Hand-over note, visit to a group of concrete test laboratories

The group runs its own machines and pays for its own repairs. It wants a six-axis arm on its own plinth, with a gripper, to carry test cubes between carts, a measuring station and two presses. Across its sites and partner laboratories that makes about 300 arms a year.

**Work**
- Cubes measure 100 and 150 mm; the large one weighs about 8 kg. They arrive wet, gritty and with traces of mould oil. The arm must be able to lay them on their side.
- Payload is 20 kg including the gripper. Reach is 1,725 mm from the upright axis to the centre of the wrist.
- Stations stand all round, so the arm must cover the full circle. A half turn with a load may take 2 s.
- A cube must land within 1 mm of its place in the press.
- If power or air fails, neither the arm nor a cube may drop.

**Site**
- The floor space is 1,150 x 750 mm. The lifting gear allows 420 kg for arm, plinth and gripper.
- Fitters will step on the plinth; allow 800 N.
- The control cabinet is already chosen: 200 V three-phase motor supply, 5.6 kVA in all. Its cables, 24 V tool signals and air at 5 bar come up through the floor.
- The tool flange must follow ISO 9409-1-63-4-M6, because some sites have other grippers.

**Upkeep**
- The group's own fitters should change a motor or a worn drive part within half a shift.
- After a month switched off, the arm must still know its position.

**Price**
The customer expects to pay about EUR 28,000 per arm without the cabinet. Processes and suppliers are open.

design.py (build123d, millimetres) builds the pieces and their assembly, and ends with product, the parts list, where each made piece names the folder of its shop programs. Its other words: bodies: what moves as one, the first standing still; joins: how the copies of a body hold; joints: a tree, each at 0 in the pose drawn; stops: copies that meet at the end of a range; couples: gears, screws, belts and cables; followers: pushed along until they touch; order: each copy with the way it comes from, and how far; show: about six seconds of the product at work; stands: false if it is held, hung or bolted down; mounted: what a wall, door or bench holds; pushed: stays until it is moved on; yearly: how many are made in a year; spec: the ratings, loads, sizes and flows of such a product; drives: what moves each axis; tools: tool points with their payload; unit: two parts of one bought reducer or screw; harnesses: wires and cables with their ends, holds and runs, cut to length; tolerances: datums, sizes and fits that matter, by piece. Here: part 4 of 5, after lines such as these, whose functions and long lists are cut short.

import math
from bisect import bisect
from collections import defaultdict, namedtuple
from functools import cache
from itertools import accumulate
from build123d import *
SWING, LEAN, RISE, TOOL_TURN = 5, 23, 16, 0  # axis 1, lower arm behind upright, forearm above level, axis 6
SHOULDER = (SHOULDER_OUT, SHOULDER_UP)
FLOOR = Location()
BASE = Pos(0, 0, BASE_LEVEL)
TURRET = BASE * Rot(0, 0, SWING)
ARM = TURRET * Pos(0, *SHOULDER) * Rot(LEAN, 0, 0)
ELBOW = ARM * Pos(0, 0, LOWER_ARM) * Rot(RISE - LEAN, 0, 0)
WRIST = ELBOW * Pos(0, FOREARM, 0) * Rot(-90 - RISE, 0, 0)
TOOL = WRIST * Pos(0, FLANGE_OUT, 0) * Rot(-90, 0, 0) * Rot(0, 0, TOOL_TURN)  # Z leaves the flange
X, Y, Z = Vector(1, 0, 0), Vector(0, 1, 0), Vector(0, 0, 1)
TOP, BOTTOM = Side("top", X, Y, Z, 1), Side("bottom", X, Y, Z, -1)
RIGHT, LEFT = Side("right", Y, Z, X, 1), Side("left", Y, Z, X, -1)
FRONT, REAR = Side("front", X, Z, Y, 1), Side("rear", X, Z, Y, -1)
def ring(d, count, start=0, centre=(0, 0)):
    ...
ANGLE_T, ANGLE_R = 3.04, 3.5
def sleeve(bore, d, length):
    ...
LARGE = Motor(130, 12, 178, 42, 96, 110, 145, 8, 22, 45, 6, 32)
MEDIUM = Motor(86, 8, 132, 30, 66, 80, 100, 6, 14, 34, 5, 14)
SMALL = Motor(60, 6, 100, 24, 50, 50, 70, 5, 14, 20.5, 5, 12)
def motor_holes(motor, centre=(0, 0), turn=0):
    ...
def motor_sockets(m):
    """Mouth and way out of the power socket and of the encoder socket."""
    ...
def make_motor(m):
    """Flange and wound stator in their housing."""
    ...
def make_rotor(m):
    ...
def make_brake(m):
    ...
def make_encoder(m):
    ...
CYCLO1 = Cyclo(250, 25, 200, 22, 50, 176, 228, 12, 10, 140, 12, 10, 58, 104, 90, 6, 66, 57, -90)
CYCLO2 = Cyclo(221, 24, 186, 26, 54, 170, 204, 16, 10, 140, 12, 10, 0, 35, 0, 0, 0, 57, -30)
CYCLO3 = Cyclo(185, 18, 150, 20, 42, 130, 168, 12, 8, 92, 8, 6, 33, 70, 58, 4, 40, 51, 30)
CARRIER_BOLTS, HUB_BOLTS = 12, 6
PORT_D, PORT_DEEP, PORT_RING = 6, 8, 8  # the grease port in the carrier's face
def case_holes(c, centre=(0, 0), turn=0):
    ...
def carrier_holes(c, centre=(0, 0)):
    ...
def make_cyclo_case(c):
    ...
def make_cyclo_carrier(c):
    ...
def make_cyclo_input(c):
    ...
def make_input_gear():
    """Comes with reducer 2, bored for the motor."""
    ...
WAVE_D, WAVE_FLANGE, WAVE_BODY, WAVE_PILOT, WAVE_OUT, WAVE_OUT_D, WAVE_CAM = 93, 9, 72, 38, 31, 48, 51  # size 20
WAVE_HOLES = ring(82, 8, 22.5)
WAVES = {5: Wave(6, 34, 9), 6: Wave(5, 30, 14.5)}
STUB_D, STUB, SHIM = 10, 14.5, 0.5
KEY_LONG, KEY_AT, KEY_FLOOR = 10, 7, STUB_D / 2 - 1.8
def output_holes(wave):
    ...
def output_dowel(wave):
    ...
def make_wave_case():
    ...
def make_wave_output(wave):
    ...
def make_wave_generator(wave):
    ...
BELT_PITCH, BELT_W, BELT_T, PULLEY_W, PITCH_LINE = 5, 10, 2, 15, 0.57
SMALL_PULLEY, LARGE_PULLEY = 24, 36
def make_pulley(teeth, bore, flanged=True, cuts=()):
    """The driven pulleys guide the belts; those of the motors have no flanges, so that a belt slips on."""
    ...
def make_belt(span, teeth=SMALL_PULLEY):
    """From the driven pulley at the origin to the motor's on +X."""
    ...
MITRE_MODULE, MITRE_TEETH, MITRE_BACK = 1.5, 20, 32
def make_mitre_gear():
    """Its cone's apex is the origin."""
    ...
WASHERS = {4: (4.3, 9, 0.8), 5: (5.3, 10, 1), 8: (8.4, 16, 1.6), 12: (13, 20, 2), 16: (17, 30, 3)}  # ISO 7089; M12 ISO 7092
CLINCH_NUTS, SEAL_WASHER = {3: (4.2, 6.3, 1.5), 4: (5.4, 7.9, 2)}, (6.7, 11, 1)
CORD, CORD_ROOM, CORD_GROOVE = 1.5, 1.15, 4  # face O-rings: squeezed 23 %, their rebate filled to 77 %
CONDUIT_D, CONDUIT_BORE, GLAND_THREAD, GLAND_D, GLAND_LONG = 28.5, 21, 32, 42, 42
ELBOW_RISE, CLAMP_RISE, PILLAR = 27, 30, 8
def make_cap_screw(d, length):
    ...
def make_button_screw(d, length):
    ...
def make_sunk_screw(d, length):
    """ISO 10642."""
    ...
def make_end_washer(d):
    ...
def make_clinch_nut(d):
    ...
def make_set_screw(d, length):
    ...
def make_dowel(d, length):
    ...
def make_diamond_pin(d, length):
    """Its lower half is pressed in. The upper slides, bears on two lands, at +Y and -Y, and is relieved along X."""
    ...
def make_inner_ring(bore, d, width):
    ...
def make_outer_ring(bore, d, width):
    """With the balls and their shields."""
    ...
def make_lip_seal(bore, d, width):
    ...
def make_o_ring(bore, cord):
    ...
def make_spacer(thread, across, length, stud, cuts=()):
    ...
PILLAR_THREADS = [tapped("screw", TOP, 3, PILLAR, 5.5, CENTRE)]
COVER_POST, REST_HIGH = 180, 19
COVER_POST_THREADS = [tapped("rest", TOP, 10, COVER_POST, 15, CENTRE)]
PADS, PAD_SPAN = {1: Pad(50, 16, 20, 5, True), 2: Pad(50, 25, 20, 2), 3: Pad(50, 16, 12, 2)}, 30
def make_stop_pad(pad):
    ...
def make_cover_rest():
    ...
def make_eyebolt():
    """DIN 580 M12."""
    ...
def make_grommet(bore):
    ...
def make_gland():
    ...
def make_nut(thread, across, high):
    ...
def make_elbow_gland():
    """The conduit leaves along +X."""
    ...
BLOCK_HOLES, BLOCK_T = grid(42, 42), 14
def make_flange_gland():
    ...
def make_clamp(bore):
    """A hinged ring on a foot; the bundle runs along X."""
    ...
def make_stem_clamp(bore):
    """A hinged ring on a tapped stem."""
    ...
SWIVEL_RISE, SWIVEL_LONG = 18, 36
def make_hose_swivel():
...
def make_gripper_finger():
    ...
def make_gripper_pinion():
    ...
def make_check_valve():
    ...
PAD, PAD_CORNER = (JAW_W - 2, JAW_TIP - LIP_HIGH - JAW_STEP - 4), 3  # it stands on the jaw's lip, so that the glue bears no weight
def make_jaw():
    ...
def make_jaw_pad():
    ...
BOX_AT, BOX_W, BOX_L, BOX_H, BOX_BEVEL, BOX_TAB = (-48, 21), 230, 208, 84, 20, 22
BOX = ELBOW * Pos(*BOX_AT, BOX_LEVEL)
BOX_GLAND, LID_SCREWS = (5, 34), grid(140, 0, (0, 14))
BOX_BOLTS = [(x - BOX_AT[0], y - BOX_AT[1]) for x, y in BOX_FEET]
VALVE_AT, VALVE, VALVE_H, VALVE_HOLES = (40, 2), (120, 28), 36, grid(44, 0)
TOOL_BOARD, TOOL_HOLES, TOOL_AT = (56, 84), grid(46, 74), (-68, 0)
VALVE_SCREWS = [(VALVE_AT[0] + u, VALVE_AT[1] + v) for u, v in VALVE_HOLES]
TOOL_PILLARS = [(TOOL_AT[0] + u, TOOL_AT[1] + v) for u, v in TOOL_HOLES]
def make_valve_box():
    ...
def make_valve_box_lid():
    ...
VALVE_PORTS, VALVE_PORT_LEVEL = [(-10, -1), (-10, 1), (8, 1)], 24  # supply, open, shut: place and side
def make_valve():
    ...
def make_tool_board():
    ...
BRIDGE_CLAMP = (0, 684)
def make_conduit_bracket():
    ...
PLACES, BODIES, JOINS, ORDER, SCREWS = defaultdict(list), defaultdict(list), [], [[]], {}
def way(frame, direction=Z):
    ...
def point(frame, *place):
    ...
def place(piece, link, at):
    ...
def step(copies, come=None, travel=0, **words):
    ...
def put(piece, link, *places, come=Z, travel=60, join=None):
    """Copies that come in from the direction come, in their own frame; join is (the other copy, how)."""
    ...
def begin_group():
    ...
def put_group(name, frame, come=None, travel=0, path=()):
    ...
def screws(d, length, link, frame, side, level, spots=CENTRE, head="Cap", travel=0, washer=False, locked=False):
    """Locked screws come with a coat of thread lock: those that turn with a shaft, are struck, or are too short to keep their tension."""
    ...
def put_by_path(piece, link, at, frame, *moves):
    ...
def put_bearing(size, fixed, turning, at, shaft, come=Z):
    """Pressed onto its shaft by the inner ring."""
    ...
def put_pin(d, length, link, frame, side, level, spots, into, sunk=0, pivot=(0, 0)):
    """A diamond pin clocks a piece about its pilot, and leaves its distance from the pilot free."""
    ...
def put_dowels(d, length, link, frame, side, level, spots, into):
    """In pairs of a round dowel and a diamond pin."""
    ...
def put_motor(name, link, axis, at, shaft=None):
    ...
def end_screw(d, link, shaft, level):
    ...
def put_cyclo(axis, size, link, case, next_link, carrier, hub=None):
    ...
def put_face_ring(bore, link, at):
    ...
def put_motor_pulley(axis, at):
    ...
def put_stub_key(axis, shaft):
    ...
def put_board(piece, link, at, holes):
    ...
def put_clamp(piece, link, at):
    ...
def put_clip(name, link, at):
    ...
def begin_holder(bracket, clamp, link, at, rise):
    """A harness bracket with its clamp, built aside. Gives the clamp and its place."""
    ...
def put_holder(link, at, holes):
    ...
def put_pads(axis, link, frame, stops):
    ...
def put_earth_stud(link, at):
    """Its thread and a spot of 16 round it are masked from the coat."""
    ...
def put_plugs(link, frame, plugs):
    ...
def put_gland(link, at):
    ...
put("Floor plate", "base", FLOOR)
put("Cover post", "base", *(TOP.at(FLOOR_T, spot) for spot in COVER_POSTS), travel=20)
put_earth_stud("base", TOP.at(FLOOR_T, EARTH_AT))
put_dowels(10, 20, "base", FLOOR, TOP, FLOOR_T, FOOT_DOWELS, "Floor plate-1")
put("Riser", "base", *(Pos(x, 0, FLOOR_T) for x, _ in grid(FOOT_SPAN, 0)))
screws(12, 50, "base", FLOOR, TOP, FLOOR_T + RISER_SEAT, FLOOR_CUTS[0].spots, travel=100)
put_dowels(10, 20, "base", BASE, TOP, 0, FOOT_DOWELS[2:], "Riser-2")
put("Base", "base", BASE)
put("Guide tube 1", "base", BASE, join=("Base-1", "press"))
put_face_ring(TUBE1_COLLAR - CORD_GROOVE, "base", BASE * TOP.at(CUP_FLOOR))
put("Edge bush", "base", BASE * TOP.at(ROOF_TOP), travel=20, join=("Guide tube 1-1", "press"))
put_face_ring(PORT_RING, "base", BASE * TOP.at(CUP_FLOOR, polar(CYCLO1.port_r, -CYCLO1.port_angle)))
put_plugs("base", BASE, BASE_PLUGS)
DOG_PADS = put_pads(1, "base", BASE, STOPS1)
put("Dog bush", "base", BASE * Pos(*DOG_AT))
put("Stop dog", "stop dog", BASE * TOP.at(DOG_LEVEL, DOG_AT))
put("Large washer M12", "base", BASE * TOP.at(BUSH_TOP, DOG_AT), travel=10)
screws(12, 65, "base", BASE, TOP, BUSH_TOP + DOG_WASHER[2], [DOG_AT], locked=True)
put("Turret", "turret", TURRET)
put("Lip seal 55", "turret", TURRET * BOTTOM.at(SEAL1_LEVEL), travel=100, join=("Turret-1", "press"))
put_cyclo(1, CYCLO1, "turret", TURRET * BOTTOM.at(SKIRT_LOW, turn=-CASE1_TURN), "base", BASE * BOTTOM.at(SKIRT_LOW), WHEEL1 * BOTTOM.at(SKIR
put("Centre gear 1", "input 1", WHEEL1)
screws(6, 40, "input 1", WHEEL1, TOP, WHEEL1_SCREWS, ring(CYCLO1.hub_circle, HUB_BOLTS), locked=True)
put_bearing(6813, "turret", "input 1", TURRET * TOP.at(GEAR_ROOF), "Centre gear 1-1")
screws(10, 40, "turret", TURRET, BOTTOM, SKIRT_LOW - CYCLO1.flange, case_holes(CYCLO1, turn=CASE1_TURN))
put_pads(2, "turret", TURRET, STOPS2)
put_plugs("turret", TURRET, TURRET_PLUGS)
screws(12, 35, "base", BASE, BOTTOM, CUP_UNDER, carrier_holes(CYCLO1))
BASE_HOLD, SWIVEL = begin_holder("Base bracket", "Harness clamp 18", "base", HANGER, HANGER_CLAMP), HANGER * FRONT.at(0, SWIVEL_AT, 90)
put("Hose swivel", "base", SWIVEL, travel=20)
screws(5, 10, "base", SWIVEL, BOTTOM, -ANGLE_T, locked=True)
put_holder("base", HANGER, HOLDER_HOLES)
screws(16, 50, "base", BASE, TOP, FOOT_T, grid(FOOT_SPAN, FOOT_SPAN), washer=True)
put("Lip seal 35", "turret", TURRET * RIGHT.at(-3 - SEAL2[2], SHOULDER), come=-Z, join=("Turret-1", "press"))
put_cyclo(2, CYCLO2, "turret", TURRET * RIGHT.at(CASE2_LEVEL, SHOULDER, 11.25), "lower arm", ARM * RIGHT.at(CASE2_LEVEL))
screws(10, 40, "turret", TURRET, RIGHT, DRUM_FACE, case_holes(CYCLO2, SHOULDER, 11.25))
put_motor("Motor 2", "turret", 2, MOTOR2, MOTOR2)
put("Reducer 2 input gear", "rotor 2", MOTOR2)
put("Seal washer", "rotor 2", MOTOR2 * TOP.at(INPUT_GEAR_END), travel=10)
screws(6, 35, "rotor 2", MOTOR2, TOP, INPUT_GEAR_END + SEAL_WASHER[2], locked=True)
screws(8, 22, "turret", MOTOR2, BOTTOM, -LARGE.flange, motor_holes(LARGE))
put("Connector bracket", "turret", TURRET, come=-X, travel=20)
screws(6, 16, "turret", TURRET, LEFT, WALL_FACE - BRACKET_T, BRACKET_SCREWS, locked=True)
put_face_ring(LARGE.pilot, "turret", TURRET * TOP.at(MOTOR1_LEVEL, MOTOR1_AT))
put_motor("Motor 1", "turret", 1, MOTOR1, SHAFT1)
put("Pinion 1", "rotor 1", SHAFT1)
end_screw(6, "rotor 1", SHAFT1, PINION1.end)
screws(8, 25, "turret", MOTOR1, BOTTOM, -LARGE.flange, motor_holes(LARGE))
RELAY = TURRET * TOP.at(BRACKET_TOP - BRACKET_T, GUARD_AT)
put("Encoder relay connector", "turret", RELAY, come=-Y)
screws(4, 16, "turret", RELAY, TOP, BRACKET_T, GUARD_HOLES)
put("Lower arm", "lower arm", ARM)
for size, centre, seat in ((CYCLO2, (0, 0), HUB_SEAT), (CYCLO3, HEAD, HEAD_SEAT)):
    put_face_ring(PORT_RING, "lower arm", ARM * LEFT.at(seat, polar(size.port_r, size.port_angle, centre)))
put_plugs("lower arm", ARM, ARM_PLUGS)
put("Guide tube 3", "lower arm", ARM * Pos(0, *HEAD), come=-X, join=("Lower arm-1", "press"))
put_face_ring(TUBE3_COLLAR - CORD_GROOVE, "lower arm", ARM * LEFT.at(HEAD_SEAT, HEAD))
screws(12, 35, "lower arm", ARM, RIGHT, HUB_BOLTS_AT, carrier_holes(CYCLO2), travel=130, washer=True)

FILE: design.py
ARM_STUD = ARM * RIGHT.at(HEAD_BOLTS_AT, ARM_EARTH)
put_earth_stud("lower arm", ARM_STUD)

screws(8, 8, "lower arm", ARM, LEFT, LUG_IN, [LUG_PLUG], head="Set", locked=True)
put("Shoulder cap", "lower arm", ARM * RIGHT.at(HUB_OUT))
screws(4, 12, "lower arm", ARM, RIGHT, HUB_OUT + CAP_T, HUB_CAP_SCREWS, head="Button")
put("Lip seal 65", "lower arm", ARM * LEFT.at(HUB_OUT + CAP_T), come=-Z, join=("Shoulder cap-1", "press"))
begin_group()
put("Cable plate", "turret", TURRET)
EAR_STUD = TURRET * RIGHT.at(EAR_FACE, EAR_EARTH, -110)
put_earth_stud("turret", EAR_STUD)
EAR_SEATED = TURRET * RIGHT.at(EAR_FACE, EAR_CLAMP, 60)
EAR_HOLD = put_clamp("Harness clamp 14", "turret", EAR_SEATED), EAR_SEATED
put_group("cable plate", TURRET, X, 100)
screws(6, 16, "turret", TURRET, RIGHT, EAR_FACE, TRUNK_SCREWS, locked=True)
put("Guide tube 2", "turret", TURRET * RIGHT.at(EAR_FACE, SHOULDER))
screws(4, 10, "turret", TURRET * RIGHT.at(EAR_FACE, SHOULDER), TOP, 4, TUBE2_HOLES, washer=True, locked=True)

# Elbow
MOTOR3, MOTOR4 = ELBOW * RIGHT.at(MOTOR3_LEVEL, MOTOR3_AT, MOTOR3_BEARING + 90), ELBOW * FRONT.at(MOTOR4_LEVEL, MOTOR4_AT, 90)
WHEEL3, SHAFT3 = ELBOW * Rot(MOTOR3_BEARING, 0, 0), MOTOR3 * Rot(0, 0, 90 + 180 / PINION3_TEETH)
begin_group()
put("Elbow housing", "elbow", ELBOW)
put("Lip seal 30", "elbow", ELBOW * RIGHT.at(MOTOR3_LEVEL + 2), travel=70, join=("Elbow housing-1", "press"))
put_pads(3, "elbow", ELBOW, STOPS3)
begin_group()
put_cyclo(3, CYCLO3, "elbow", ELBOW * RIGHT.at(ELBOW_FACE), "lower arm", ARM * RIGHT.at(ELBOW_FACE, HEAD), WHEEL3 * RIGHT.at(ELBOW_FACE))
put("Centre gear 3", "input 3", WHEEL3, come=-X)
screws(4, 20, "input 3", WHEEL3, LEFT, WHEEL3_SCREWS, ring(CYCLO3.hub_circle, HUB_BOLTS), locked=True)
put_bearing(6808, "elbow", "input 3", ELBOW * RIGHT.at(GEAR3_FLOOR - BEARING_6808[2]), "Centre gear 3-1", -Z)
put_group("reducer 3", ELBOW, X, 70)
screws(8, 30, "elbow", ELBOW, RIGHT, ELBOW_FACE + CYCLO3.flange, case_holes(CYCLO3))
begin_group()
step([place("Reducer 4 hub", "elbow", ELBOW), place("Reducer 4 output", "forearm", ELBOW), place("Reducer 4 wave generator", "input 4", ELBOW)])
put("Hollow pulley", "input 4", ELBOW * FRONT.at(PULLEY4_LEVEL), come=-Z)
screws(4, 6, "input 4", ELBOW, LEFT, 1 - WAVE4_SHAFT / 2 - 6, [(PULLEY4_LEVEL + PULLEY_W / 2, 0)], head="Set", travel=15, locked=True)
put_group("reducer 4", ELBOW, Y, 110)
screws(5, 45, "elbow", ELBOW, FRONT, WAVE4_SCREWS, WAVE4_HOLES)
put_pin(6, 12, "forearm", ELBOW, FRONT, WAVE4_FACE, ROOT_DOWEL, "Reducer 4 output-1", 7)
put("Guide tube 4", "forearm", ELBOW, come=Y, travel=110)
screws(3, 8, "forearm", ELBOW, FRONT, WAVE4_FACE + 3, LINER_HOLES, locked=True)
step([place("Belt 4", "elbow", ELBOW * FRONT.at(PULLEY4_LEVEL, turn=-MOTOR4_BEARING))], in_place="wound")  # hung on the hollow pulley; the motor's pulley then enters it
begin_group()
put_motor("Wrist motor", "elbow", 4, MOTOR4)
put("Gap pad", "elbow", ELBOW * LEFT.at(MOTOR3_LEVEL - MOUNT_T, GAP_PAD_AT), come=-Z, join=("Wrist motor stator-1", "glue"))
put("Motor bracket", "elbow", ELBOW, come=Y, travel=120)
screws(5, 10, "elbow", MOTOR4, BOTTOM, -SMALL.flange, motor_holes(SMALL), locked=True)
put_motor_pulley(4, MOTOR4)
put_group("motor 4", ELBOW, path=[(0, -17, 0), (-120, 0, 0)])
screws(5, 16, "elbow", ELBOW, LEFT, MOTOR3_LEVEL - MOUNT_T, MOTOR4_FEET, washer=True, locked=True)
put_face_ring(MEDIUM.pilot, "elbow", ELBOW * LEFT.at(MOTOR3_LEVEL, MOTOR3_AT))
begin_group()
put_motor("Motor 3", "elbow", 3, MOTOR3, SHAFT3)
put("Pinion 3", "rotor 3", SHAFT3)
end_screw(5, "rotor 3", SHAFT3, PINION3.end)
put_group("motor 3", MOTOR3, -Z, 130)
screws(6, 16, "elbow", MOTOR3, BOTTOM, -MEDIUM.flange, motor_holes(MEDIUM), locked=True)
MAST = ELBOW * LEFT.at(MOTOR3_LEVEL, (-CLAMP_RISE, 0), -90)
ELBOW_HOLD = begin_holder("Elbow bracket", "Harness clamp 12", "elbow", MAST, MAST_CLAMP)
put_holder("elbow", MAST, MAST_HOLES)
CLIP = ELBOW * LEFT.at(MOTOR3_LEVEL, CLIP_AT, 180)
put_clip("Harness clip", "elbow", CLIP)
put_plugs("elbow", ELBOW, ELBOW_PLUGS)
put("Eyebolt", "elbow", ELBOW * REAR.at(EYE_LEVEL, EYE_AT, 35))
put_group("elbow", ELBOW, -X, 130)
screws(8, 30, "lower arm", ARM, RIGHT, HEAD_BOLTS_AT, carrier_holes(CYCLO3, HEAD), travel=110, washer=True)

# Forearm and wrist
begin_group()
put("Wrist fork", "forearm", ELBOW)
put_pin(6, 12, "forearm", ELBOW, REAR, TUBE_END, TUBE_DOWEL, "Wrist fork-1")
put("Forearm tube", "forearm", ELBOW, come=-Y)
screws(8, 30, "forearm", ELBOW, REAR, TUBE_BOLTS_AT, TUBE_BOLTS, travel=200, washer=True)
FORK_SEAT = ELBOW * TOP.at(-CLAMP_RISE, FORK_POST[2], 90)
FORK_HOLD = put_by_path("Stem clamp 8", "forearm", FORK_SEAT, ELBOW, (0, 0, 10), (0, 70, 0), (100, 0, 0)), FORK_SEAT
screws(6, 30, "forearm", ELBOW, BOTTOM, FORK_POST[1], [FORK_POST[2]], head="Button", locked=True)
WAVE5, WAVE6 = ELBOW * RIGHT.at(WAVE5_LEVEL, KNUCKLE), WRIST * FRONT.at(WRIST_FACE)
MITRE6, PULLEY5 = WRIST * FRONT.at(turn=-180 / MITRE_TEETH), ELBOW * LEFT.at(-PULLEY_LEVEL, KNUCKLE)
put("Wrist body", "wrist", WRIST, come=Y, travel=130)
step([place("Reducer 5 case", "forearm", WAVE5), place("Reducer 5 output", "wrist", WRIST * RIGHT.at(WAVE5_LEVEL)), place("Reducer 5 wave generator", "input 5", WAVE5)], way(ELBOW, -X), 60)
screws(5, 18, "forearm", WAVE5, BOTTOM, 0, WAVE_HOLES)
put_stub_key(5, WAVE5)
put_pin(6, 12, "wrist", WRIST, RIGHT, WRIST_SEAT, output_dowel(WAVES[5]), "Reducer 5 output-1")
put("Clamp plate", "wrist", WRIST * RIGHT.at(WRIST_WEB), travel=120)
screws(6, 20, "wrist", WRIST, RIGHT, WRIST_WEB + ANGLE_T, output_holes(WAVES[5]), travel=120, locked=True)
put_face_ring(WAVE_PILOT, "wrist", WAVE6)
begin_group()
step([place("Reducer 6 case", "wrist", WAVE6), place("Reducer 6 output", "tool", WAVE6 * Rot(0, 0, TOOL_TURN)), place("Reducer 6 wave generator", "input 6", WAVE6 * Rot(0, 0, -180 / MITRE_TEETH))])
put("Shim", "input 6", WRIST * FRONT.at(MITRE_BACK), come=-Z, travel=20)
put_stub_key(6, WAVE6 * Rot(0, 0, -180 / MITRE_TEETH))
put("Mitre gear", "input 6", MITRE6, come=-Z, travel=20)
end_screw(4, "input 6", WRIST * REAR.at(), PULLEY_W - MITRE_BACK)
put_group("reducer 6", WRIST, Y, 60)
screws(5, 18, "wrist", WAVE6, TOP, WAVE_FLANGE, WAVE_HOLES)
put_face_ring(WRIST_BORE, "wrist", WRIST * RIGHT.at(WRIST_HALF))
put("Lip seal 65", "forearm", ELBOW * LEFT.at(SEAL5_LEVEL + SEAL5[2], KNUCKLE), come=-Z, join=("Wrist fork-1", "press"))
begin_group()
put("Bevel shaft", "bevel shaft", WRIST)
put_bearing(6901, "wrist", "bevel shaft", WRIST * RIGHT.at(SHAFT_BEARINGS[0]), "Bevel shaft-1")
put("Trunnion", "wrist", WRIST, come=X, travel=70)
put_bearing(6813, "forearm", "wrist", ELBOW * LEFT.at(FORK_HALF, KNUCKLE), "Trunnion-1")
put("Bearing spacer", "bevel shaft", WRIST * RIGHT.at(SPACER_LEVEL))
put_bearing(6901, "wrist", "bevel shaft", WRIST * RIGHT.at(SHAFT_BEARINGS[1]), "Bevel shaft-1")
put("Shaft spacer", "bevel shaft", WRIST * LEFT.at(PULLEY_LEVEL), come=-Z)
put("Lip seal 15", "wrist", WRIST * LEFT.at(TRUNNION_FACE), come=-Z, join=("Trunnion-1", "press"))
put("Shim", "bevel shaft", WRIST * RIGHT.at(MITRE_BACK), come=-Z, travel=20)
put("Key 3x3x10", "bevel shaft", *(WRIST * FRONT.at(KEY_FLOOR, spot) for spot in KEY_SEATS), travel=5)
put("Mitre gear", "bevel shaft", WRIST * RIGHT.at(), come=-Z, travel=20)
end_screw(4, "bevel shaft", WRIST * LEFT.at(), PULLEY_W - MITRE_BACK)
put_group("trunnion", WRIST, X, 80)
screws(4, 35, "wrist", WRIST, RIGHT, TRUNNION_FACE, TRUNNION_HOLES)
put_plugs("wrist", WRIST, WRIST_PLUGS)
for axis, (side, y), link, pulley in zip((5, 6), WRIST_MOTORS, ("input 5", "bevel shaft"), (PULLEY5, WRIST * RIGHT.at(PULLEY_LEVEL))):
    put("Wrist pulley", link, pulley, travel=20)
    end_screw(4, link, pulley, PULLEY_W)
    seat = ELBOW * side.at(side.sign * FORK_HALF, (y, 0))
    begin_group()
    put_motor("Wrist motor", "forearm", axis, seat * Rot(0, 0, 90))
    put("Motor plate", "forearm", seat)
    screws(5, 12, "forearm", seat, BOTTOM, -SMALL.flange, motor_holes(SMALL), locked=True)
    put_motor_pulley(axis, seat * Rot(0, 0, 90))
    put_group(f"motor {axis}", seat, Z, 140)
    step([place(f"Belt {axis}", "forearm", ELBOW * side.at(side.sign * PULLEY_LEVEL, KNUCKLE, 180))], in_place="wound")
    screws(4, 16, "forearm", seat, TOP, PLATE_T, PLATE_HOLES, washer=True, locked=True)
put_pin(5, 12, "tool", TOOL, TOP, FLANGE_BACK, output_dowel(WAVES[6]), "Reducer 6 output-1", 7)
put("Tool flange", "tool", TOOL)
screws(5, 16, "tool", TOOL, TOP, FLANGE_SUNK, output_holes(WAVES[6]), locked=True)
put("Air outlet", "forearm", *(ELBOW * TOP.at(FORK_TOP, spot) for spot in AIR_OUTLETS))
put_group("forearm", ELBOW, Y, 40)
for half in (ROOT_HOLES[:6], ROOT_HOLES[6:]):
    screws(5, 20, "forearm", ELBOW, FRONT, ROOT_FACE, half, travel=60)

# Gripper
put_pin(6, 12, "tool", TOOL, TOP, 0, FLANGE_PIN, "Tool flange-1")
put("Gripper adapter", "tool", TOOL)
screws(6, 16, "tool", TOOL, TOP, ADAPTER_SEAT, FLANGE_HOLES)
put_dowels(6, 12, "tool", TOOL, TOP, ADAPTER_T, GRIPPER_DOWELS, "Gripper adapter-1")
JAWS = {"right jaw": TOOL, "left jaw": TOOL * Rot(0, 0, 180)}
step([place("Gripper body", "tool", TOOL), place("Gripper pinion", "gripper pinion", TOOL), *(place("Gripper finger", link, at) for link, at in JAWS.items())], way(TOOL), 40)
screws(8, 60, "tool", TOOL, TOP, JAW_STEP - 12, GRIPPER_HOLES)
HOSE_CLIP = WRIST * TOP.at(HOSE_CLIP_LEVEL, HOSE_CLIP_AT)
put_clip("Hose clip", "wrist", HOSE_CLIP)
TOOL_CLIP = TOOL * REAR.at(ADAPTER_CLIP.top, *ADAPTER_CLIP.spots, 180)
put_clip("Hose clip", "tool", TOOL_CLIP)
put("Check valve", "tool", TOOL, come=-Y)
screws(4, 30, "tool", TOOL, REAR, -GRIPPER[1] / 2 - CHECK_T, CHECK_SCREWS)
for link, at in JAWS.items():
    jaw = put("Jaw", link, at, come=X)
    screws(8, 22, link, at, RIGHT, JAW_IN + JAW_T, JAW_SCREWS, locked=True)
    put("Jaw pad", link, at * LEFT.at(JAW_BED, (0, JAW_TIP - LIP_HIGH - PAD[1] / 2)), join=(jaw, "glue"))

# Valve box and conduit fittings
BOX_OUTLET, BOX_INLET, VALVE_PLACE = BOX * FRONT.at(BOX_L / 2, BOX_GLAND), BOX * REAR.at(-BOX_L / 2, BOX_GLAND), BOX * TOP.at(SHEET_T, VALVE_AT)
BASE_INLET, ARM_OUTLET = BASE * TOP.at(INLET_LEVEL, INLET, -58), ARM * RIGHT.at(ARM_GLAND_LEVEL, ARM_GLAND, 110)
CONDUIT_HOLDS = [*(ARM * side.at(level, spot, turn) for (side, level, spot), turn in zip(ARM_CLAMPS, (102, 210))), ELBOW * TOP.at(BRIDGE_TOP, BRIDGE_CLAMP, 90)]
put("Elbow gland", "base", BASE_INLET, travel=12)
put("Conduit bracket", "forearm", ELBOW)
screws(5, 10, "forearm", ELBOW, TOP, FORK_TOP + SHEET_T, BRIDGE_SCREWS, head="Button", locked=True)
for link, at in zip(("lower arm", "lower arm", "forearm"), CONDUIT_HOLDS):
    put_clamp("Conduit clamp", link, at)
put("Nut M5", "forearm", ELBOW * BOTTOM.at(BRIDGE_TOP - SHEET_T, BRIDGE_CLAMP), travel=10)
begin_group()
put("Valve box", "elbow", BOX)
put("Clinch nut M3", "elbow", *(BOX * BOTTOM.at(0, spot) for spot in TOOL_PILLARS), travel=5, join=("Valve box-1", "press"))
for side, inward in ((RIGHT, LEFT), (LEFT, RIGHT)):
    put("Clinch nut M4", "elbow", *(BOX * inward.at(side.sign * (BOX_W / 2 - 2 * SHEET_T), spot) for spot in LID_SCREWS), travel=5, join=("Valve box-1", "press"))
put_gland("elbow", BOX_OUTLET)
put("Valve", "elbow", VALVE_PLACE)
screws(4, 10, "elbow", BOX, BOTTOM, 0, VALVE_SCREWS, locked=True)
put_group("valve box", BOX, Z, 60)
screws(8, 16, "elbow", BOX, TOP, SHEET_T, BOX_BOLTS, washer=True, locked=True)
put("Flange gland", "elbow", BOX_INLET)
screws(4, 20, "elbow", BOX_INLET, TOP, BLOCK_T, BLOCK_HOLES)
put("Nut M4", "elbow", *(BOX_INLET * BOTTOM.at(-SHEET_T, spot) for spot in BLOCK_HOLES), travel=10)
put_board("Tool board", "elbow", BOX * TOP.at(SHEET_T, TOOL_AT), TOOL_HOLES)

# Clamps, grommets and covers, once the harnesses are laid
TRUNK_BRACKET = TURRET * LEFT.at(EAR_FACE + ANGLE_T, (EAR_WAY[0], EAR_WAY[1] - CLAMP_RISE), 180)
TRUNK_HOLD = begin_holder("Harness bracket", "Harness clamp 18", "turret", TRUNK_BRACKET, HOLDER_CLAMP)
put_group("trunk bracket", TURRET, X, 100)
screws(5, 10, "turret", TRUNK_BRACKET, BOTTOM, 0, HOLDER_HOLES, locked=True)
put("Grommet 10", "turret", *(TURRET * LEFT.at(WALL_FACE, spot) for spot in GROMMETS), travel=20, join=("Turret-1", "press"))
ARM_HOLDS = {}
for name, (level, spot) in zip(("arm foot", "arm head"), ARM_PORTS):
    seat, inward = ARM * RIGHT.at(level, spot), ARM * LEFT.at(level, spot, -90)
    begin_group()
    put("Clamp cover", "lower arm", seat)
    ARM_HOLDS[name] = put("Stem clamp 13", "lower arm", inward, travel=20), inward
    screws(6, 12, "lower arm", seat, TOP, ANGLE_T, head="Button", locked=True)
    put_group(f"{name} clamp", seat, Z, 60)
    screws(4, 10, "lower arm", seat, TOP, ANGLE_T, PORT_SCREWS, locked=True)
put("Elbow gland", "lower arm", ARM_OUTLET, travel=12)
begin_group()
put("Connector plate", "base", BASE)
put("Motor socket", "base", BASE * REAR.at(PANEL_FACE, SOCKETS[0].at))
put("Signal socket", "base", BASE * REAR.at(PANEL_FACE, SOCKETS[1].at))
screws(4, 8, "base", BASE, REAR, PANEL_FACE - 4, SOCKET_SCREWS)
put_group("connector plate", BASE, -Y, 45)
screws(5, 12, "base", BASE, REAR, PANEL_FACE, PANEL_SCREWS)
LID_PLACE = BASE * TOP.at(LID_SEAT, LID_AT)
CARRIER = LID_PLACE * BOTTOM.at(0, (CARRIER_BACK, 0), -90)
begin_group()
put("Battery carrier", "base", CARRIER)
put_board("Battery board", "base", CARRIER * FRONT.at(0, (0, BATTERY_DOWN), 90), BATTERY_HOLES)
put("Battery lid", "base", LID_PLACE)
screws(4, 6, "base", LID_PLACE, TOP, ANGLE_T, LID_JOINT, head="Button", locked=True)
put_group("battery lid", BASE, Z, 150)
screws(4, 10, "base", LID_PLACE, TOP, ANGLE_T, LID_HOLES, head="Button")
put("Cable cover", "turret", TURRET, come=X)
put("Lock washer M5", "turret", *(TURRET * RIGHT.at(EAR_SEAT, spot) for spot in EAR_SCREWS[:BONDED]), travel=40)
screws(5, 25, "turret", TURRET, RIGHT, EAR_SEAT + COVER_WASHER[2], EAR_SCREWS[:BONDED])
screws(5, 25, "turret", TURRET, RIGHT, EAR_SEAT, EAR_SCREWS[BONDED:])
put("Elbow cap", "lower arm", ARM * RIGHT.at(HEAD_OUT, HEAD))
screws(4, 12, "lower arm", ARM * Pos(0, *HEAD), RIGHT, HEAD_OUT + CAP_T, HEAD_CAP_SCREWS, head="Button")
step([place("Elbow cover", "elbow", ELBOW * DOME_PLACE)], way(ELBOW, SEAM.out), 150)
screws(5, 50, "elbow", ELBOW, SEAM, DOME_SEAT, DOME_SCREWS, travel=130)
for turn in (0, 180):
    seat = ELBOW * Pos(0, SIDE_MIDDLE, 0) * Rot(0, 0, turn) * Pos(FORK_HALF, 0, 0)
    put("Side cover", "forearm", seat, come=X)
    screws(4, 20, "forearm", seat, RIGHT, SIDE_SEAT, SIDE_HOLES)
put("Valve box lid", "elbow", BOX, travel=100)
for side in (RIGHT, LEFT):
    screws(4, 6, "elbow", BOX, side, side.sign * BOX_W / 2, LID_SCREWS, head="Button", locked=True)
put("Seam post", "base", *(TOP.at(FLOOR_T, spot) for spot in SEAM_POSTS), travel=20)
put("Seam rail", "base", TOP.at(FLOOR_T + SEAM_POST))
screws(6, 16, "base", FLOOR, TOP, PLINTH_H - SHEET_T, SEAM_POSTS, head="Sunk", locked=True)
put("Cover rest", "base", *(TOP.at(FLOOR_T + COVER_POST, spot) for spot in COVER_POSTS), travel=20)
PLINTH_OUTLET = TOP.at(PLINTH_H, OUTLET)
begin_group()
put("Right plinth cover", "base", FLOOR)
put_gland("base", PLINTH_OUTLET)
put_group("right plinth cover", FLOOR, X, 400)
put("Left plinth cover", "base", FLOOR, come=-X, travel=400)
screws(6, 10, "base", FLOOR, TOP, PLINTH_H, SEAM_SCREWS, head="Button")
for cut in FLOOR_CUTS[1:-3]:
    screws(5, 10, "base", FLOOR, cut.side, cut.top + cut.side.sign * SHEET_T, cut.spots, head="Button")


def copies(name, piece):
    return [at * piece for at in PLACES[name]]


if __name__ == "__main__":
    assembly = Compound(children=[
        *copies("Floor plate", make_floor_plate()),  # Floor plate
        *copies("Cover post", make_spacer(10, 17, COVER_POST, 15, COVER_POST_THREADS)),  # Cover post
        *copies("Earth stud", make_set_screw(6, 25)),  # Earth stud
        *copies("Lock washer", sleeve(6.4, 11, LOCK_WASHER_T)),  # Lock washer
        *copies("Nut M6", make_nut(6, 10, 5.2)),  # Nut M6
        *copies("Dowel 10x20", make_dowel(10, 20)),  # Dowel 10x20
        *copies("Diamond pin 10x20", make_diamond_pin(10, 20)),  # Diamond pin 10x20
        *copies("Riser", make_riser()),  # Riser
        *copies("Cap screw M12x50", make_cap_screw(12, 50)),  # Cap screw M12x50
        *copies("Base", make_base()),  # Base
        *copies("Guide tube 1", make_guide_tube_1()),  # Guide tube 1
        *copies("O-ring 66", make_o_ring(66, CORD)),  # O-ring 66
        *copies("Edge bush", make_edge_bush()),  # Edge bush
        *copies("O-ring 8", make_o_ring(PORT_RING, CORD)),  # O-ring 8
        *copies("Stop pad 1", make_stop_pad(PADS[1])),  # Stop pad 1
        *copies("Cap screw M5x20, thread lock", make_cap_screw(5, 20)),  # Cap screw M5x20, thread lock
        *copies("Dog bush", make_dog_bush()),  # Dog bush
        *copies("Stop dog", make_stop_dog()),  # Stop dog
        *copies("Large washer M12", sleeve(*DOG_WASHER)),  # Large washer M12
        *copies("Cap screw M12x65, thread lock", make_cap_screw(12, 65)),  # Cap screw M12x65, thread lock
        *copies("Turret", make_turret()),  # Turret
        *copies("Lip seal 55", make_lip_seal(*SEAL1)),  # Lip seal 55
        *copies("Reducer 1 case", make_cyclo_case(CYCLO1)),  # Reducer 1 case
        *copies("Reducer 1 carrier", make_cyclo_carrier(CYCLO1)),  # Reducer 1 carrier
        *copies("Reducer 1 input", make_cyclo_input(CYCLO1)),  # Reducer 1 input
        *copies("Reducer 1 O-ring", make_o_ring(CYCLO1.spigot - 4, 2)),  # Reducer 1 O-ring
        *copies("Centre gear 1", make_centre_gear_1()),  # Centre gear 1
        *copies("Cap screw M6x40, thread lock", make_cap_screw(6, 40)),  # Cap screw M6x40, thread lock
        *copies("Bearing 6813 outer ring", make_outer_ring(*BEARING_6813)),  # Bearing 6813 outer ring
        *copies("Bearing 6813 inner ring", make_inner_ring(*BEARING_6813)),  # Bearing 6813 inner ring
        *copies("Cap screw M10x40", make_cap_screw(10, 40)),  # Cap screw M10x40
        *copies("Stop pad 2", make_stop_pad(PADS[2])),  # Stop pad 2
        *copies("Button screw M5x10, thread lock", make_button_screw(5, 10)),  # Button screw M5x10, thread lock
        *copies("Grease plug", make_set_screw(10, 10)),  # Grease plug
        *copies("Cap screw M12x35", make_cap_screw(12, 35)),  # Cap screw M12x35
        *copies("Harness bracket", make_harness_bracket()),  # Harness bracket
        *copies("Base bracket", make_base_bracket()),  # Base bracket

        *copies("Hose swivel", make_hose_swivel()),  # Hose swivel
        *copies("Harness clamp 18", make_clamp(18)),  # Harness clamp 18
        *copies("Cap screw M5x10, thread lock", make_cap_screw(5, 10)),  # Cap screw M5x10, thread lock
        *copies("Washer M16", sleeve(*WASHERS[16])),  # Washer M16
        *copies("Cap screw M16x50", make_cap_screw(16, 50)),  # Cap screw M16x50
        *copies("Lip seal 35", make_lip_seal(*SEAL2)),  # Lip seal 35
        *copies("Grommet 10", make_grommet(10)),  # Grommet 10
        *copies("Reducer 2 case", make_cyclo_case(CYCLO2)),  # Reducer 2 case
        *copies("Reducer 2 carrier", make_cyclo_carrier(CYCLO2)),  # Reducer 2 carrier
        *copies("Reducer 2 O-ring", make_o_ring(CYCLO2.spigot - 4, 2)),  # Reducer 2 O-ring
        *copies("Motor 2 stator", make_motor(LARGE)),  # Motor 2 stator
        *copies("Motor 2 brake", make_brake(LARGE)),  # Motor 2 brake
        *copies("Motor 2 encoder", make_encoder(LARGE)),  # Motor 2 encoder
        *copies("Motor 2 rotor", make_rotor(LARGE)),  # Motor 2 rotor
        *copies("Reducer 2 input gear", make_input_gear()),  # Reducer 2 input gear
        *copies("Seal washer", sleeve(*SEAL_WASHER)),  # Seal washer
        *copies("Cap screw M6x35, thread lock", make_cap_screw(6, 35)),  # Cap screw M6x35, thread lock
        *copies("Cap screw M8x22", make_cap_screw(8, 22)),  # Cap screw M8x22
        *copies("Connector bracket", make_connector_bracket()),  # Connector bracket
        *copies("Cap screw M6x16, thread lock", make_cap_screw(6, 16)),  # Cap screw M6x16, thread lock
        *copies("O-ring 110", make_o_ring(110, CORD)),  # O-ring 110
        *copies("Motor 1 stator", make_motor(LARGE)),  # Motor 1 stator
        *copies("Motor 1 brake", make_brake(LARGE)),  # Motor 1 brake
        *copies("Motor 1 encoder", make_encoder(LARGE)),  # Motor 1 encoder
        *copies("Motor 1 rotor", make_rotor(LARGE)),  # Motor 1 rotor
        *copies("Pinion 1", make_pinion_1()),  # Pinion 1
        *copies("End washer M6", make_end_washer(6)),  # End washer M6
        *copies("Sunk screw M6x16, thread lock", make_sunk_screw(6, 16)),  # Sunk screw M6x16, thread lock
        *copies("Cap screw M8x25", make_cap_screw(8, 25)),  # Cap screw M8x25
        *copies("Encoder relay connector", make_encoder_relay()),  # Encoder relay connector
        *copies("Cap screw M4x16", make_cap_screw(4, 16)),  # Cap screw M4x16
        *copies("Lower arm", make_lower_arm()),  # Lower arm
        *copies("Washer M12", sleeve(*WASHERS[12])),  # Washer M12
        *copies("Guide tube 3", make_guide_tube_3()),  # Guide tube 3
        *copies("O-ring 40", make_o_ring(40, CORD)),  # O-ring 40
        *copies("Stem clamp 13", make_stem_clamp(13)),  # Stem clamp 13
        *copies("Clamp cover", make_clamp_cover()),  # Clamp cover
        *copies("Button screw M6x12, thread lock", make_button_screw(6, 12)),  # Button screw M6x12, thread lock
        *copies("Set screw M8x8, thread lock", make_set_screw(8, 8)),  # Set screw M8x8, thread lock
        *copies("Shoulder cap", make_shoulder_cap()),  # Shoulder cap
        *copies("Button screw M4x12", make_button_screw(4, 12)),  # Button screw M4x12
        *copies("Lip seal 65", make_lip_seal(*SEAL5)),  # Lip seal 65
        *copies("Cable plate", make_cable_plate()),  # Cable plate
        *copies("Harness clamp 14", make_clamp(14)),  # Harness clamp 14
        *copies("Guide tube 2", make_guide_tube_2()),  # Guide tube 2
        *copies("Washer M4", sleeve(*WASHERS[4])),  # Washer M4
        *copies("Cap screw M4x10, thread lock", make_cap_screw(4, 10)),  # Cap screw M4x10, thread lock
        *copies("Elbow housing", make_elbow_housing()),  # Elbow housing
        *copies("Lip seal 30", make_lip_seal(*SEAL3)),  # Lip seal 30
        *copies("Stop pad 3", make_stop_pad(PADS[3])),  # Stop pad 3
        *copies("Reducer 3 case", make_cyclo_case(CYCLO3)),  # Reducer 3 case
        *copies("Reducer 3 carrier", make_cyclo_carrier(CYCLO3)),  # Reducer 3 carrier
        *copies("Reducer 3 input", make_cyclo_input(CYCLO3)),  # Reducer 3 input
        *copies("Reducer 3 O-ring", make_o_ring(CYCLO3.spigot - 4, 2)),  # Reducer 3 O-ring
        *copies("Diamond pin 6x12", make_diamond_pin(6, 12)),  # Diamond pin 6x12
        *copies("Centre gear 3", make_centre_gear_3()),  # Centre gear 3
        *copies("Cap screw M4x20, thread lock", make_cap_screw(4, 20)),  # Cap screw M4x20, thread lock
        *copies("Bearing 6808 outer ring", make_outer_ring(*BEARING_6808)),  # Bearing 6808 outer ring
        *copies("Bearing 6808 inner ring", make_inner_ring(*BEARING_6808)),  # Bearing 6808 inner ring
        *copies("Cap screw M8x30", make_cap_screw(8, 30)),  # Cap screw M8x30
        *copies("Reducer 4 hub", make_wave_4_hub()),  # Reducer 4 hub
        *copies("Reducer 4 output", make_wave_4_output()),  # Reducer 4 output
        *copies("Reducer 4 wave generator", make_wave_4_generator()),  # Reducer 4 wave generator
        *copies("Hollow pulley", make_pulley(LARGE_PULLEY, WAVE4_SHAFT, cuts=PULLEY4_THREADS)),  # Hollow pulley
        *copies("Set screw M4x6, thread lock", make_set_screw(4, 6)),  # Set screw M4x6, thread lock
        *copies("Cap screw M5x45", make_cap_screw(5, 45)),  # Cap screw M5x45
        *copies("Guide tube 4", make_guide_tube_4()),  # Guide tube 4
        *copies("Cap screw M3x8, thread lock", make_cap_screw(3, 8)),  # Cap screw M3x8, thread lock
        *copies("Belt 4", make_belt(BELT4_SPAN, LARGE_PULLEY)),  # Belt 4
        *copies("Wrist motor stator", make_motor(SMALL)),  # Wrist motor stator
        *copies("Wrist motor brake", make_brake(SMALL)),  # Wrist motor brake
        *copies("Wrist motor encoder", make_encoder(SMALL)),  # Wrist motor encoder
        *copies("Wrist motor rotor", make_rotor(SMALL)),  # Wrist motor rotor
        *copies("Gap pad", make_gap_pad()),  # Gap pad
        *copies("Motor bracket", make_motor_bracket()),  # Motor bracket
        *copies("Cap screw M5x12, thread lock", make_cap_screw(5, 12)),  # Cap screw M5x12, thread lock
        *copies("Motor pulley", make_pulley(SMALL_PULLEY, SMALL.shaft, flanged=False)),  # Motor pulley
        *copies("End washer M5", make_end_washer(5)),  # End washer M5
        *copies("Sunk screw M5x12, thread lock", make_sunk_screw(5, 12)),  # Sunk screw M5x12, thread lock
        *copies("Washer M5", sleeve(*WASHERS[5])),  # Washer M5
        *copies("Cap screw M5x16, thread lock", make_cap_screw(5, 16)),  # Cap screw M5x16, thread lock
        *copies("O-ring 80", make_o_ring(80, CORD)),  # O-ring 80
        *copies("Motor 3 stator", make_motor(MEDIUM)),  # Motor 3 stator
        *copies("Motor 3 brake", make_brake(MEDIUM)),  # Motor 3 brake
        *copies("Motor 3 encoder", make_encoder(MEDIUM)),  # Motor 3 encoder
        *copies("Motor 3 rotor", make_rotor(MEDIUM)),  # Motor 3 rotor
        *copies("Pinion 3", make_pinion_3()),  # Pinion 3
        *copies("Elbow bracket", make_elbow_bracket()),  # Elbow bracket
        *copies("Harness clamp 12", make_clamp(12)),  # Harness clamp 12
        *copies("Harness clip", make_clip("Harness clip")),  # Harness clip
        *copies("Hose clip", make_clip("Hose clip")),  # Hose clip
        *copies("Eyebolt", make_eyebolt()),  # Eyebolt
        *copies("Washer M8", sleeve(*WASHERS[8])),  # Washer M8
        *copies("Wrist fork", make_wrist_fork()),  # Wrist fork
        *copies("Forearm tube", make_forearm_tube()),  # Forearm tube
        *copies("Stem clamp 8", make_stem_clamp(8)),  # Stem clamp 8
        *copies("Button screw M6x30, thread lock", make_button_screw(6, 30)),  # Button screw M6x30, thread lock
        *copies("Wrist body", make_wrist_body()),  # Wrist body
        *copies("Reducer 5 case", make_wave_case()),  # Reducer 5 case
        *copies("Reducer 5 output", make_wave_output(WAVES[5])),  # Reducer 5 output
        *copies("Reducer 5 wave generator", make_wave_generator(WAVES[5])),  # Reducer 5 wave generator
        *copies("Cap screw M5x18", make_cap_screw(5, 18)),  # Cap screw M5x18
        *copies("Key 3x3x10", make_key()),  # Key 3x3x10
        *copies("Clamp plate", make_clamp_plate()),  # Clamp plate
        *copies("Cap screw M6x20, thread lock", make_cap_screw(6, 20)),  # Cap screw M6x20, thread lock
        *copies("O-ring 38", make_o_ring(38, CORD)),  # O-ring 38
        *copies("Reducer 6 case", make_wave_case()),  # Reducer 6 case
        *copies("Reducer 6 output", make_wave_output(WAVES[6])),  # Reducer 6 output
        *copies("Reducer 6 wave generator", make_wave_generator(WAVES[6])),  # Reducer 6 wave generator
        *copies("Shim", sleeve(STUB_D + 0.05, 16, SHIM)),  # Shim
        *copies("Mitre gear", make_mitre_gear()),  # Mitre gear
        *copies("End washer M4", make_end_washer(4)),  # End washer M4
        *copies("Sunk screw M4x10, thread lock", make_sunk_screw(4, 10)),  # Sunk screw M4x10, thread lock
        *copies("O-ring 46", make_o_ring(46, CORD)),  # O-ring 46
        *copies("Bevel shaft", make_bevel_shaft()),  # Bevel shaft
        *copies("Bearing 6901 outer ring", make_outer_ring(*BEARING_6901)),  # Bearing 6901 outer ring
        *copies("Bearing 6901 inner ring", make_inner_ring(*BEARING_6901)),  # Bearing 6901 inner ring
        *copies("Trunnion", make_trunnion()),  # Trunnion
        *copies("Bearing spacer", sleeve(12.05, 15, SHAFT_BEARINGS[1] - SPACER_LEVEL)),  # Bearing spacer
        *copies("Shaft spacer", sleeve(12.05, 15, PULLEY_LEVEL - SHAFT_BEARINGS[1] - BEARING_6901[2])),  # Shaft spacer
        *copies("Lip seal 15", make_lip_seal(*SEAL6)),  # Lip seal 15
        *copies("Cap screw M4x35", make_cap_screw(4, 35)),  # Cap screw M4x35
        *copies("Wrist pulley", make_pulley(SMALL_PULLEY, STUB_D)),  # Wrist pulley
        *copies("Motor plate", make_motor_plate()),  # Motor plate
        *copies("Belt 5", make_belt(BELT5_SPAN)),  # Belt 5
        *copies("Cap screw M4x16, thread lock", make_cap_screw(4, 16)),  # Cap screw M4x16, thread lock
        *copies("Belt 6", make_belt(BELT6_SPAN)),  # Belt 6
        *copies("Diamond pin 5x12", make_diamond_pin(5, 12)),  # Diamond pin 5x12
        *copies("Tool flange", make_tool_flange()),  # Tool flange
        *copies("Air outlet", make_air_outlet()),  # Air outlet
        *copies("Cap screw M5x20", make_cap_screw(5, 20)),  # Cap screw M5x20
        *copies("Gripper adapter", make_gripper_adapter()),  # Gripper adapter
        *copies("Cap screw M6x16", make_cap_screw(6, 16)),  # Cap screw M6x16
        *copies("Dowel 6x12", make_dowel(6, 12)),  # Dowel 6x12
        *copies("Gripper body", make_gripper_body()),  # Gripper body
        *copies("Gripper pinion", make_gripper_pinion()),  # Gripper pinion
        *copies("Gripper finger", make_gripper_finger()),  # Gripper finger
        *copies("Cap screw M8x60", make_cap_screw(8, 60)),  # Cap screw M8x60
        *copies("Check valve", make_check_valve()),  # Check valve
        *copies("Cap screw M4x30", make_cap_screw(4, 30)),  # Cap screw M4x30
        *copies("Jaw", make_jaw()),  # Jaw
        *copies("Cap screw M8x22, thread lock", make_cap_screw(8, 22)),  # Cap screw M8x22, thread lock
        *copies("Jaw pad", make_jaw_pad()),  # Jaw pad
        *copies("Elbow gland", make_elbow_gland()),  # Elbow gland
        *copies("Conduit bracket", make_conduit_bracket()),  # Conduit bracket
        *copies("Conduit clamp", make_clamp(CONDUIT_D)),  # Conduit clamp
        *copies("Cap screw M5x14, thread lock", make_cap_screw(5, 14)),  # Cap screw M5x14, thread lock
        *copies("Nut M5", make_nut(5, 8, 4.7)),  # Nut M5
        *copies("Valve box", make_valve_box()),  # Valve box
        *copies("Clinch nut M3", make_clinch_nut(3)),  # Clinch nut M3
        *copies("Clinch nut M4", make_clinch_nut(4)),  # Clinch nut M4
        *copies("Conduit gland", make_gland()),  # Conduit gland
        *copies("Gland nut", make_nut(GLAND_THREAD, 41, 6)),  # Gland nut
        *copies("Valve", make_valve()),  # Valve
        *copies("Cap screw M8x16, thread lock", make_cap_screw(8, 16)),  # Cap screw M8x16, thread lock
        *copies("Flange gland", make_flange_gland()),  # Flange gland
        *copies("Cap screw M4x20", make_cap_screw(4, 20)),  # Cap screw M4x20
        *copies("Nut M4", make_nut(4, 7, 3.2)),  # Nut M4
        *copies("Board pillar", make_spacer(3, 5.5, PILLAR, 4, PILLAR_THREADS)),  # Board pillar
        *copies("Tool board", make_tool_board()),  # Tool board
        *copies("Cap screw M3x6", make_cap_screw(3, 6)),  # Cap screw M3x6
        *copies("Connector plate", make_connector_plate()),  # Connector plate
        *copies("Motor socket", make_base_socket(SOCKETS[0])),  # Motor socket
        *copies("Signal socket", make_base_socket(SOCKETS[1])),  # Signal socket
        *copies("Cap screw M4x8", make_cap_screw(4, 8)),  # Cap screw M4x8
        *copies("Cap screw M5x12", make_cap_screw(5, 12)),  # Cap screw M5x12
        *copies("Battery carrier", make_battery_carrier()),  # Battery carrier
        *copies("Battery board", make_battery_board()),  # Battery board
        *copies("Battery lid", make_battery_lid()),  # Battery lid
        *copies("Button screw M4x6, thread lock", make_button_screw(4, 6)),  # Button screw M4x6, thread lock
        *copies("Button screw M4x10", make_button_screw(4, 10)),  # Button screw M4x10
        *copies("Cable cover", make_cable_cover()),  # Cable cover
        *copies("Lock washer M5", sleeve(*COVER_WASHER)),  # Lock washer M5
        *copies("Cap screw M5x25", make_cap_screw(5, 25)),  # Cap screw M5x25
        *copies("Elbow cap", make_elbow_cap()),  # Elbow cap
        *copies("Elbow cover", make_elbow_cover()),  # Elbow cover
        *copies("Cap screw M5x50", make_cap_screw(5, 50)),  # Cap screw M5x50
        *copies("Side cover", make_side_cover()),  # Side cover
        *copies("Valve box lid", make_valve_box_lid()),  # Valve box lid
        *copies("Seam post", make_spacer(6, 13, SEAM_POST, 12, SEAM_POST_THREADS)),  # Seam post
        *copies("Seam rail", make_seam_rail()),  # Seam rail
        *copies("Cover rest", make_cover_rest()),  # Cover rest
        *copies("Right plinth cover", make_right_plinth_cover()),  # Right plinth cover
        *copies("Left plinth cover", make_left_plinth_cover()),  # Left plinth cover
        *copies("Button screw M6x10", make_button_screw(6, 10)),  # Button screw M6x10
        *copies("Button screw M5x10", make_button_screw(5, 10)),  # Button screw M5x10
    ])


# ---------------------------------------------------------------- Wiring
# The controller stands in a cabinet of its own; its two cables plug into the base.
# Motors: 3 x 200 V from six servo stages, by the motor socket; 14.4 A for axis 1, 18 A for axis 2, 6.5 A for axis 3, 2.6 A for the wrist; each with its earth.
# Motors 1 and 2 are wound for 0.66 N m/A and the others for 0.49: at their axes' top speeds they induce 186, 165, 163, 148, 178 and 151 V.
# Brakes: 24 V, 0.9 A at most each, from the controller's brake outputs, by the signal socket. They close without current.
# Encoders: 5 V, 0.15 A each, and a serial line to each servo stage, each in a screened pair, by the signal socket; 3.6 V, 50 uA each, in a twisted pair from the battery board.
# The screens run on contacts of their own from each encoder's case to the controller's frame.
# Tool: 24 V, 0.2 A, two outputs for the valve, one input for the jaw switch, and air at 5 bar, by the floor duct and the conduits.
# Stop: the buttons on cabinet, pendant and fence open the controller's two contactors, which cuts motors and brakes.
PHASES = {1: ("AWG12", 14.4), 2: ("4 mm2", 18), 3: ("AWG18", 6.5), 4: ("AWG22", 2.6), 5: ("AWG22", 2.6), 6: ("AWG22", 2.6)}
WIRES = {"AWG22": (0.34, 1.15), "AWG24": (0.21, 1), "AWG26": (0.14, 0.87)}  # mm2, diameter
LAID_UP = {2: 2, 3: 2.15, 5: 2.7}  # so many twisted wires are so many diameters across
MOTORS = {1: ("Motor 1", 1, LARGE), 2: ("Motor 2", 1, LARGE), 3: ("Motor 3", 1, MEDIUM), **{axis: ("Wrist motor", axis - 3, SMALL) for axis in (4, 5, 6)}}
CONDUIT = f"conduit {CONDUIT_BORE}"
ARM_BUILT, MAST_BACK = "Tool board-1", -CLAMP_RISE - ANGLE_T
WRIST_PLUG_PAIRS = {f"{name} {axis}": by for name, by in (("motor", "Mini-Fit 2x3"), ("encoder", "Micro-Fit 2x4")) for axis in (5, 6)}
PLUG_TAILS, EDGE_TIES = {"Mini-Fit 2x3": 24, "Micro-Fit 2x4": 26}, {"lower tie": -1, "upper tie": 1}


def end(on, by, frame, at, out, **words):
    return {"on": on, "by": by, "at": point(frame, *at), "out": way(frame, out), **words}


def hold(frame, at, along, **words):
    return {"at": point(frame, *at), "along": way(frame, along.normalized()), **words}


def led(frame, *places):
    return [point(frame, *at) for at in places]


def clamped(clamp, seat, **words):
    return hold(seat, (0, 0, CLAMP_RISE), X, by=clamp, **words)


def clipped(name, copy, seat, **words):
    return hold(seat, (0, CLIP_REACH, CLIP_RISE[name]), X, by=f"{name}-{copy}", **words)


def sleeved(*via):
    return {"via": list(via), "cover": "sleeve"}


def motor_ends(axis):
    name, copy, size = MOTORS[axis]
    frame, (power, encoder) = PLACES[f"{name} stator"][copy - 1], motor_sockets(size)
    words = {"row": way(frame, X), "keyed": "by the length of its branch", **({"fitted_in_place": True} if axis < 5 else {})}
    return {f"motor {axis}": end(f"{name} stator-{copy}", "M23 6" if size is LARGE else "Mini-Fit 2x3", frame, *power, **words),
            f"encoder {axis}": end(f"{name} {'encoder' if size is LARGE else 'stator'}-{copy}", "M12 8" if size is LARGE else "Micro-Fit 2x4", frame, *encoder, **words)}


def lane(k):
    return MOTOR3_LEVEL - LANE_FIRST - LANE_PITCH * k


def elbow_plugs(out, other):
    """The wrist's harness parts from the arm's at four plug pairs on the elbow's bracket."""
    return {name: end("Elbow bracket-1", by, ELBOW, (lane(k), MAST_BACK - 5.2, 0), out, row=way(ELBOW, X), mates=other + name, keyed="by coded housings", fitted_in_place=True, after=ARM_BUILT)
            for k, (name, by) in enumerate(WRIST_PLUG_PAIRS.items())}


def elbow_ties(out):
    return {f"{name} tie": hold(ELBOW, (lane(k), MAST_BACK - 3, out.Z * TIE_SPAN / 2), out, tie="Elbow bracket-1", after=ARM_BUILT) for k, name in enumerate(WRIST_PLUG_PAIRS)}

def twisted(size, start, to, cores):
    """Wires laid up without a jacket. A core is net, pin, pin, colour, amps."""
    area, d = WIRES[size]
    return {"kind": f"{len(cores)}x{area} twisted PTFE 600 V robot cable", "d": round(LAID_UP[len(cores)] * d, 1), "from": start, "to": to,
            "cores": [[net, f"{first}", f"{second}", colour, amps] for net, first, second, colour, amps in cores]}


def phase_cores(axis, before):
    return [(f"{phase}{axis}", before + pin, pin, colour, PHASES[axis][1]) for pin, (phase, colour) in enumerate(zip("UVW", ("red", "white", "black")), 1)]


def phase_triple(axis, start, before):
    return twisted(PHASES[axis][0], start, f"motor {axis}", phase_cores(axis, before))


def phase_wires(axis, start, before):
    return [[net, f"{start}.{first}", f"motor {axis}.{second}", f"{PHASES[axis][0]} PTFE flex 600 V {colour}", amps] for net, first, second, colour, amps in phase_cores(axis, before)]


def earth_wire(axis, start):
    return ["PE", start, f"motor {axis}.4", f"{PHASES[axis][0]} PTFE flex 600 V green-yellow"]


def brake_pair(axis, start, before):
    return twisted("AWG24", start, f"motor {axis}", [(f"BRAKE{axis}+", before + 1, 5, "yellow", 0.9), (f"BRAKE{axis}-", before + 2, 6, "blue", 0.9)])


def encoder_cores(axis):
    """Net and colour, by the pin of the encoder's plug."""
    return dict(enumerate((("+5V", "red"), ("0V", "black"), ("VBAT", "orange"), ("0V", "brown"), (f"DATA{axis}+", "blue"), (f"DATA{axis}-", "white"), ("SCREEN", "screen"), ("SCREEN", "screen")), 1))


def encoder_pairs(axis, start, first, battery, battery_pins):
    def pair(kind, d, start, pins, amps):
        return {"kind": f"2x0.14 {kind} robot cable", "d": d, "from": start, "to": f"encoder {axis}",
                "cores": [[encoder_cores(axis)[pin][0], f"{origin}", f"{pin}", encoder_cores(axis)[pin][1], amps * (pin < 7)] for pin, origin in pins]}
    return [*(pair("screened twisted pair", 2.2, start, [(pin, first + pin) for pin in pins], amps) for pins, amps in (((1, 2, 7), 0.15), ((5, 6, 8), 0.02))),
            pair("twisted pair", 1.8, battery, zip((3, 4), battery_pins), 0.001)]


def hose(start, to):
    return {"kind": "orange PU hose 4x2.5", "d": 4, "from": start, "to": to}


TOOL_COLOURS = ("blue", "brown", "black", "white", "grey")
GLAND_GRIP, ELBOW_GRIP = ((0, 0, GLAND_LONG - 10), Z), ((GLAND_LONG - 6, 0, ELBOW_RISE), X)
# Across each joint the torsion wires and pairs lie loose and greased, without a sleeve, and are clamped untwisted with the joint at the middle of its range.
# The harness comes from the bench with its contacts crimped and no housings on. From the open cable plate, cords draw one end down axis 1 and out of the grommet holes,
# and the other along axis 2, up the arm and through axis 3. The clamps are then shut on its marks, from the trunk outward, and the contacts are clicked into their housings.
# Axis 1 twists it by 555 degrees a metre, axis 3 by 650. The hose bears less, so it rises through axis 1 by itself, from a swivel.
ARM_HARNESS = {
    "name": "Arm", "after": ARM_BUILT,
    "ends": {
        **{name: end("Connector plate-1", f"heavy-duty {pins}", BASE, (x, PANEL_FACE + SOCKET_DEEP, z), Y, drawn=socket, amps=amps, fitted_in_place=True)
           for name, socket, pins, amps, ((x, z), _) in zip(("power", "signal"), ("Motor socket-1", "Signal socket-1"), (27, 50), (40, 4), SOCKETS)},
        "earth": end("Earth stud-1", "ring M6", FLOOR, (*EARTH_AT, FLOOR_T + LUG_LEVEL), Y, row=[0, 0, 1]),
        "arm earth": end("Earth stud-2", "ring M6", ARM_STUD, (0, 0, LUG_LEVEL), X, row=way(ARM_STUD)),
        "plate earth": end("Earth stud-3", "ring M6", EAR_STUD, (0, 0, LUG_LEVEL), X, row=way(EAR_STUD)),
        **{name: end("Hose swivel-1", "fitting", SWIVEL, (side * SWIVEL_LONG / 2, 0, SWIVEL_RISE), X * side) for name, side in (("swivel in", -1), ("swivel out", 1))},
        "battery": {"board": "Battery board-1", "ref": "J1"},
        **{name: plug for axis in (1, 2, 3, 4) for name, plug in motor_ends(axis).items()}, **elbow_plugs(-Z, "Wrist.elbow "),
        "encoder 1": end("Encoder relay connector-1", "Micro-Fit 2x4", RELAY, (0, 0, -GUARD_LONG), -Z, row=way(RELAY, X)),
        **{name: {"by": "open", "at": [x, DUCT_AT[1], FLOOR_T], "out": [0, 0, 1], "fitted_in_place": True} for name, x in (("cell", 40), ("air", 60))},
        "tool": {"board": "Tool board-1", "ref": "J1", "fitted_in_place": True},
        "supply": end("Valve-1", "fitting", VALVE_PLACE, (VALVE_PORTS[0][0], -VALVE_PORT_LEVEL, 26), -Y)},
    "holds": {
        "base": clamped(*BASE_HOLD), "trunk": clamped(*TRUNK_HOLD, after="@trunk bracket"),
        **{name: hold(TURRET, (WALL_FACE + 2, *spot), -X, by=f"Grommet 10-{k}", after=f"Grommet 10-{k}") for k, (name, spot) in enumerate(zip(("rear grommet", "front grommet"), GROMMETS), 1)},
        "ear": clamped(*EAR_HOLD), **{name: clamped(*held, after=f"@{name} clamp") for name, held in ARM_HOLDS.items()}, "elbow": clamped(*ELBOW_HOLD), **elbow_ties(-Z),
        **{name: hold(ELBOW, (MOTOR3_LEVEL - MAST_CLAMP, MAST_BACK + ANGLE_T / 2, side * (MAST_W / 2 + 4.5)), X, tie="Elbow bracket-1") for name, side in EDGE_TIES.items()},
        "plinth": hold(PLINTH_OUTLET, *GLAND_GRIP, by="Conduit gland-2", after="@right plinth cover"), "inlet": hold(BASE_INLET, *ELBOW_GRIP, by="Elbow gland-1"),
        "outlet": hold(ARM_OUTLET, *ELBOW_GRIP, by="Elbow gland-2", after="Elbow gland-2"),
        "lower clamp": clamped("Conduit clamp-1", CONDUIT_HOLDS[0], after="Elbow gland-2"), "upper clamp": clamped("Conduit clamp-2", CONDUIT_HOLDS[1], after="Elbow gland-2"),
        "box": hold(BOX_INLET, *GLAND_GRIP, by="Flange gland-1")},
    "runs": [
        sleeved("power", 325, *led(BASE, (-70, -165, 40), (-40, -90, -45), (-14, -32, -72)), "base"), sleeved("signal", 315, *led(BASE, (-25, -165, 40), (-5, -95, -45), (0, -35, -72)), "base"),
        sleeved("battery", 450, *led(BASE, (-40, -205, -15), (-55, -195, -62), (-90, -110, -66), (-40, -20, -70)), "base"),  # slack to lift the cells out
        ["earth", 315, *led(BASE, (-30, -150, -72), (-4, -30, -74)), "base"],
        ["base", 488, *led(BASE, (0, 0, 105), (0, 0, 215), (0, 0, 290)), *led(TURRET, (30, 6, 312), (68, 16, 280)), "trunk"],
        ["swivel out", 378, *led(BASE, (12, 9, 105), (10, 10, 215)), *led(TURRET, (16, 12, 275), (45, 18, 290)), "trunk"],
        sleeved("trunk", 285, *led(TURRET, (156, 0, 272), (126, -20, 272), (50, -65, 270), (0, *GROMMETS[0])), "rear grommet"),
        sleeved("rear grommet", 165, *led(TURRET, (-110, -92, 264), (-146, -64, 286)), "motor 1"), sleeved("rear grommet", 115, *led(TURRET, (-86, -90, 290)), "encoder 1"),
        sleeved("trunk", 285, *led(TURRET, (156, 40, 272), (126, 58, 272), (70, 56, 268), (30, 75, 272), (-5, *GROMMETS[1])), "front grommet"),
        sleeved("front grommet", 185, *led(TURRET, (-88, 135, 305), (-66, 175, 360)), "motor 2"), sleeved("front grommet", 275, *led(TURRET, (-150, 130, 270), (-220, 148, 310)), "encoder 2"),
        sleeved("trunk", 191, *led(TURRET, (EAR_FACE - 2, *EAR_WAY), (228, 48, 298)), "ear"), ["trunk", 166, *led(TURRET, (EAR_FACE, 10, 276), (214, 16, 300)), "plate earth"],
        ["ear", 425, *led(TURRET, (226, 128, 428), (190, *SHOULDER)), *led(ARM, (140, 0, 45), (131, 6, 150)), "arm foot"],
        sleeved("arm foot", 370, "arm head"),
        ["arm head", 450, *led(ARM, (150, 0, 690), (143, 0, 742), (TUBE3_FLOOR, *HEAD), (5, *HEAD)), "elbow"], ["arm head", 260, *led(ARM, (140, 40, 700), (130, 55, 775)), "arm earth"],
        sleeved("elbow", 125, *led(ELBOW, (-172, 14, -2), (-150, 34, -14)), "motor 3"), sleeved("elbow", 140, *led(ELBOW, (-174, 2, -16), (-150, 16, -38)), "encoder 3"),
        *(sleeved("elbow", 115, *led(ELBOW, (-172, -16, side * 24)), name) for name, side in EDGE_TIES.items()),
        sleeved("upper tie", 110, "motor 4"), sleeved("upper tie", 110, "encoder 4"),
        *(sleeved("lower tie", 141 - LANE_PITCH * k, *led(ELBOW, (lane(k) - 14, -35, -58)), f"{name} tie", PLUG_TAILS[by], name) for k, (name, by) in enumerate(WRIST_PLUG_PAIRS.items())),
        sleeved("cell", 265, "plinth"), ["air", 260, "plinth"],
        {"via": ["plinth", 420, [130, -292, 297], [154, -258, 318], [194, -204, 307], [242, -147, 282], [266, -65, 260], "inlet"], "cover": CONDUIT},
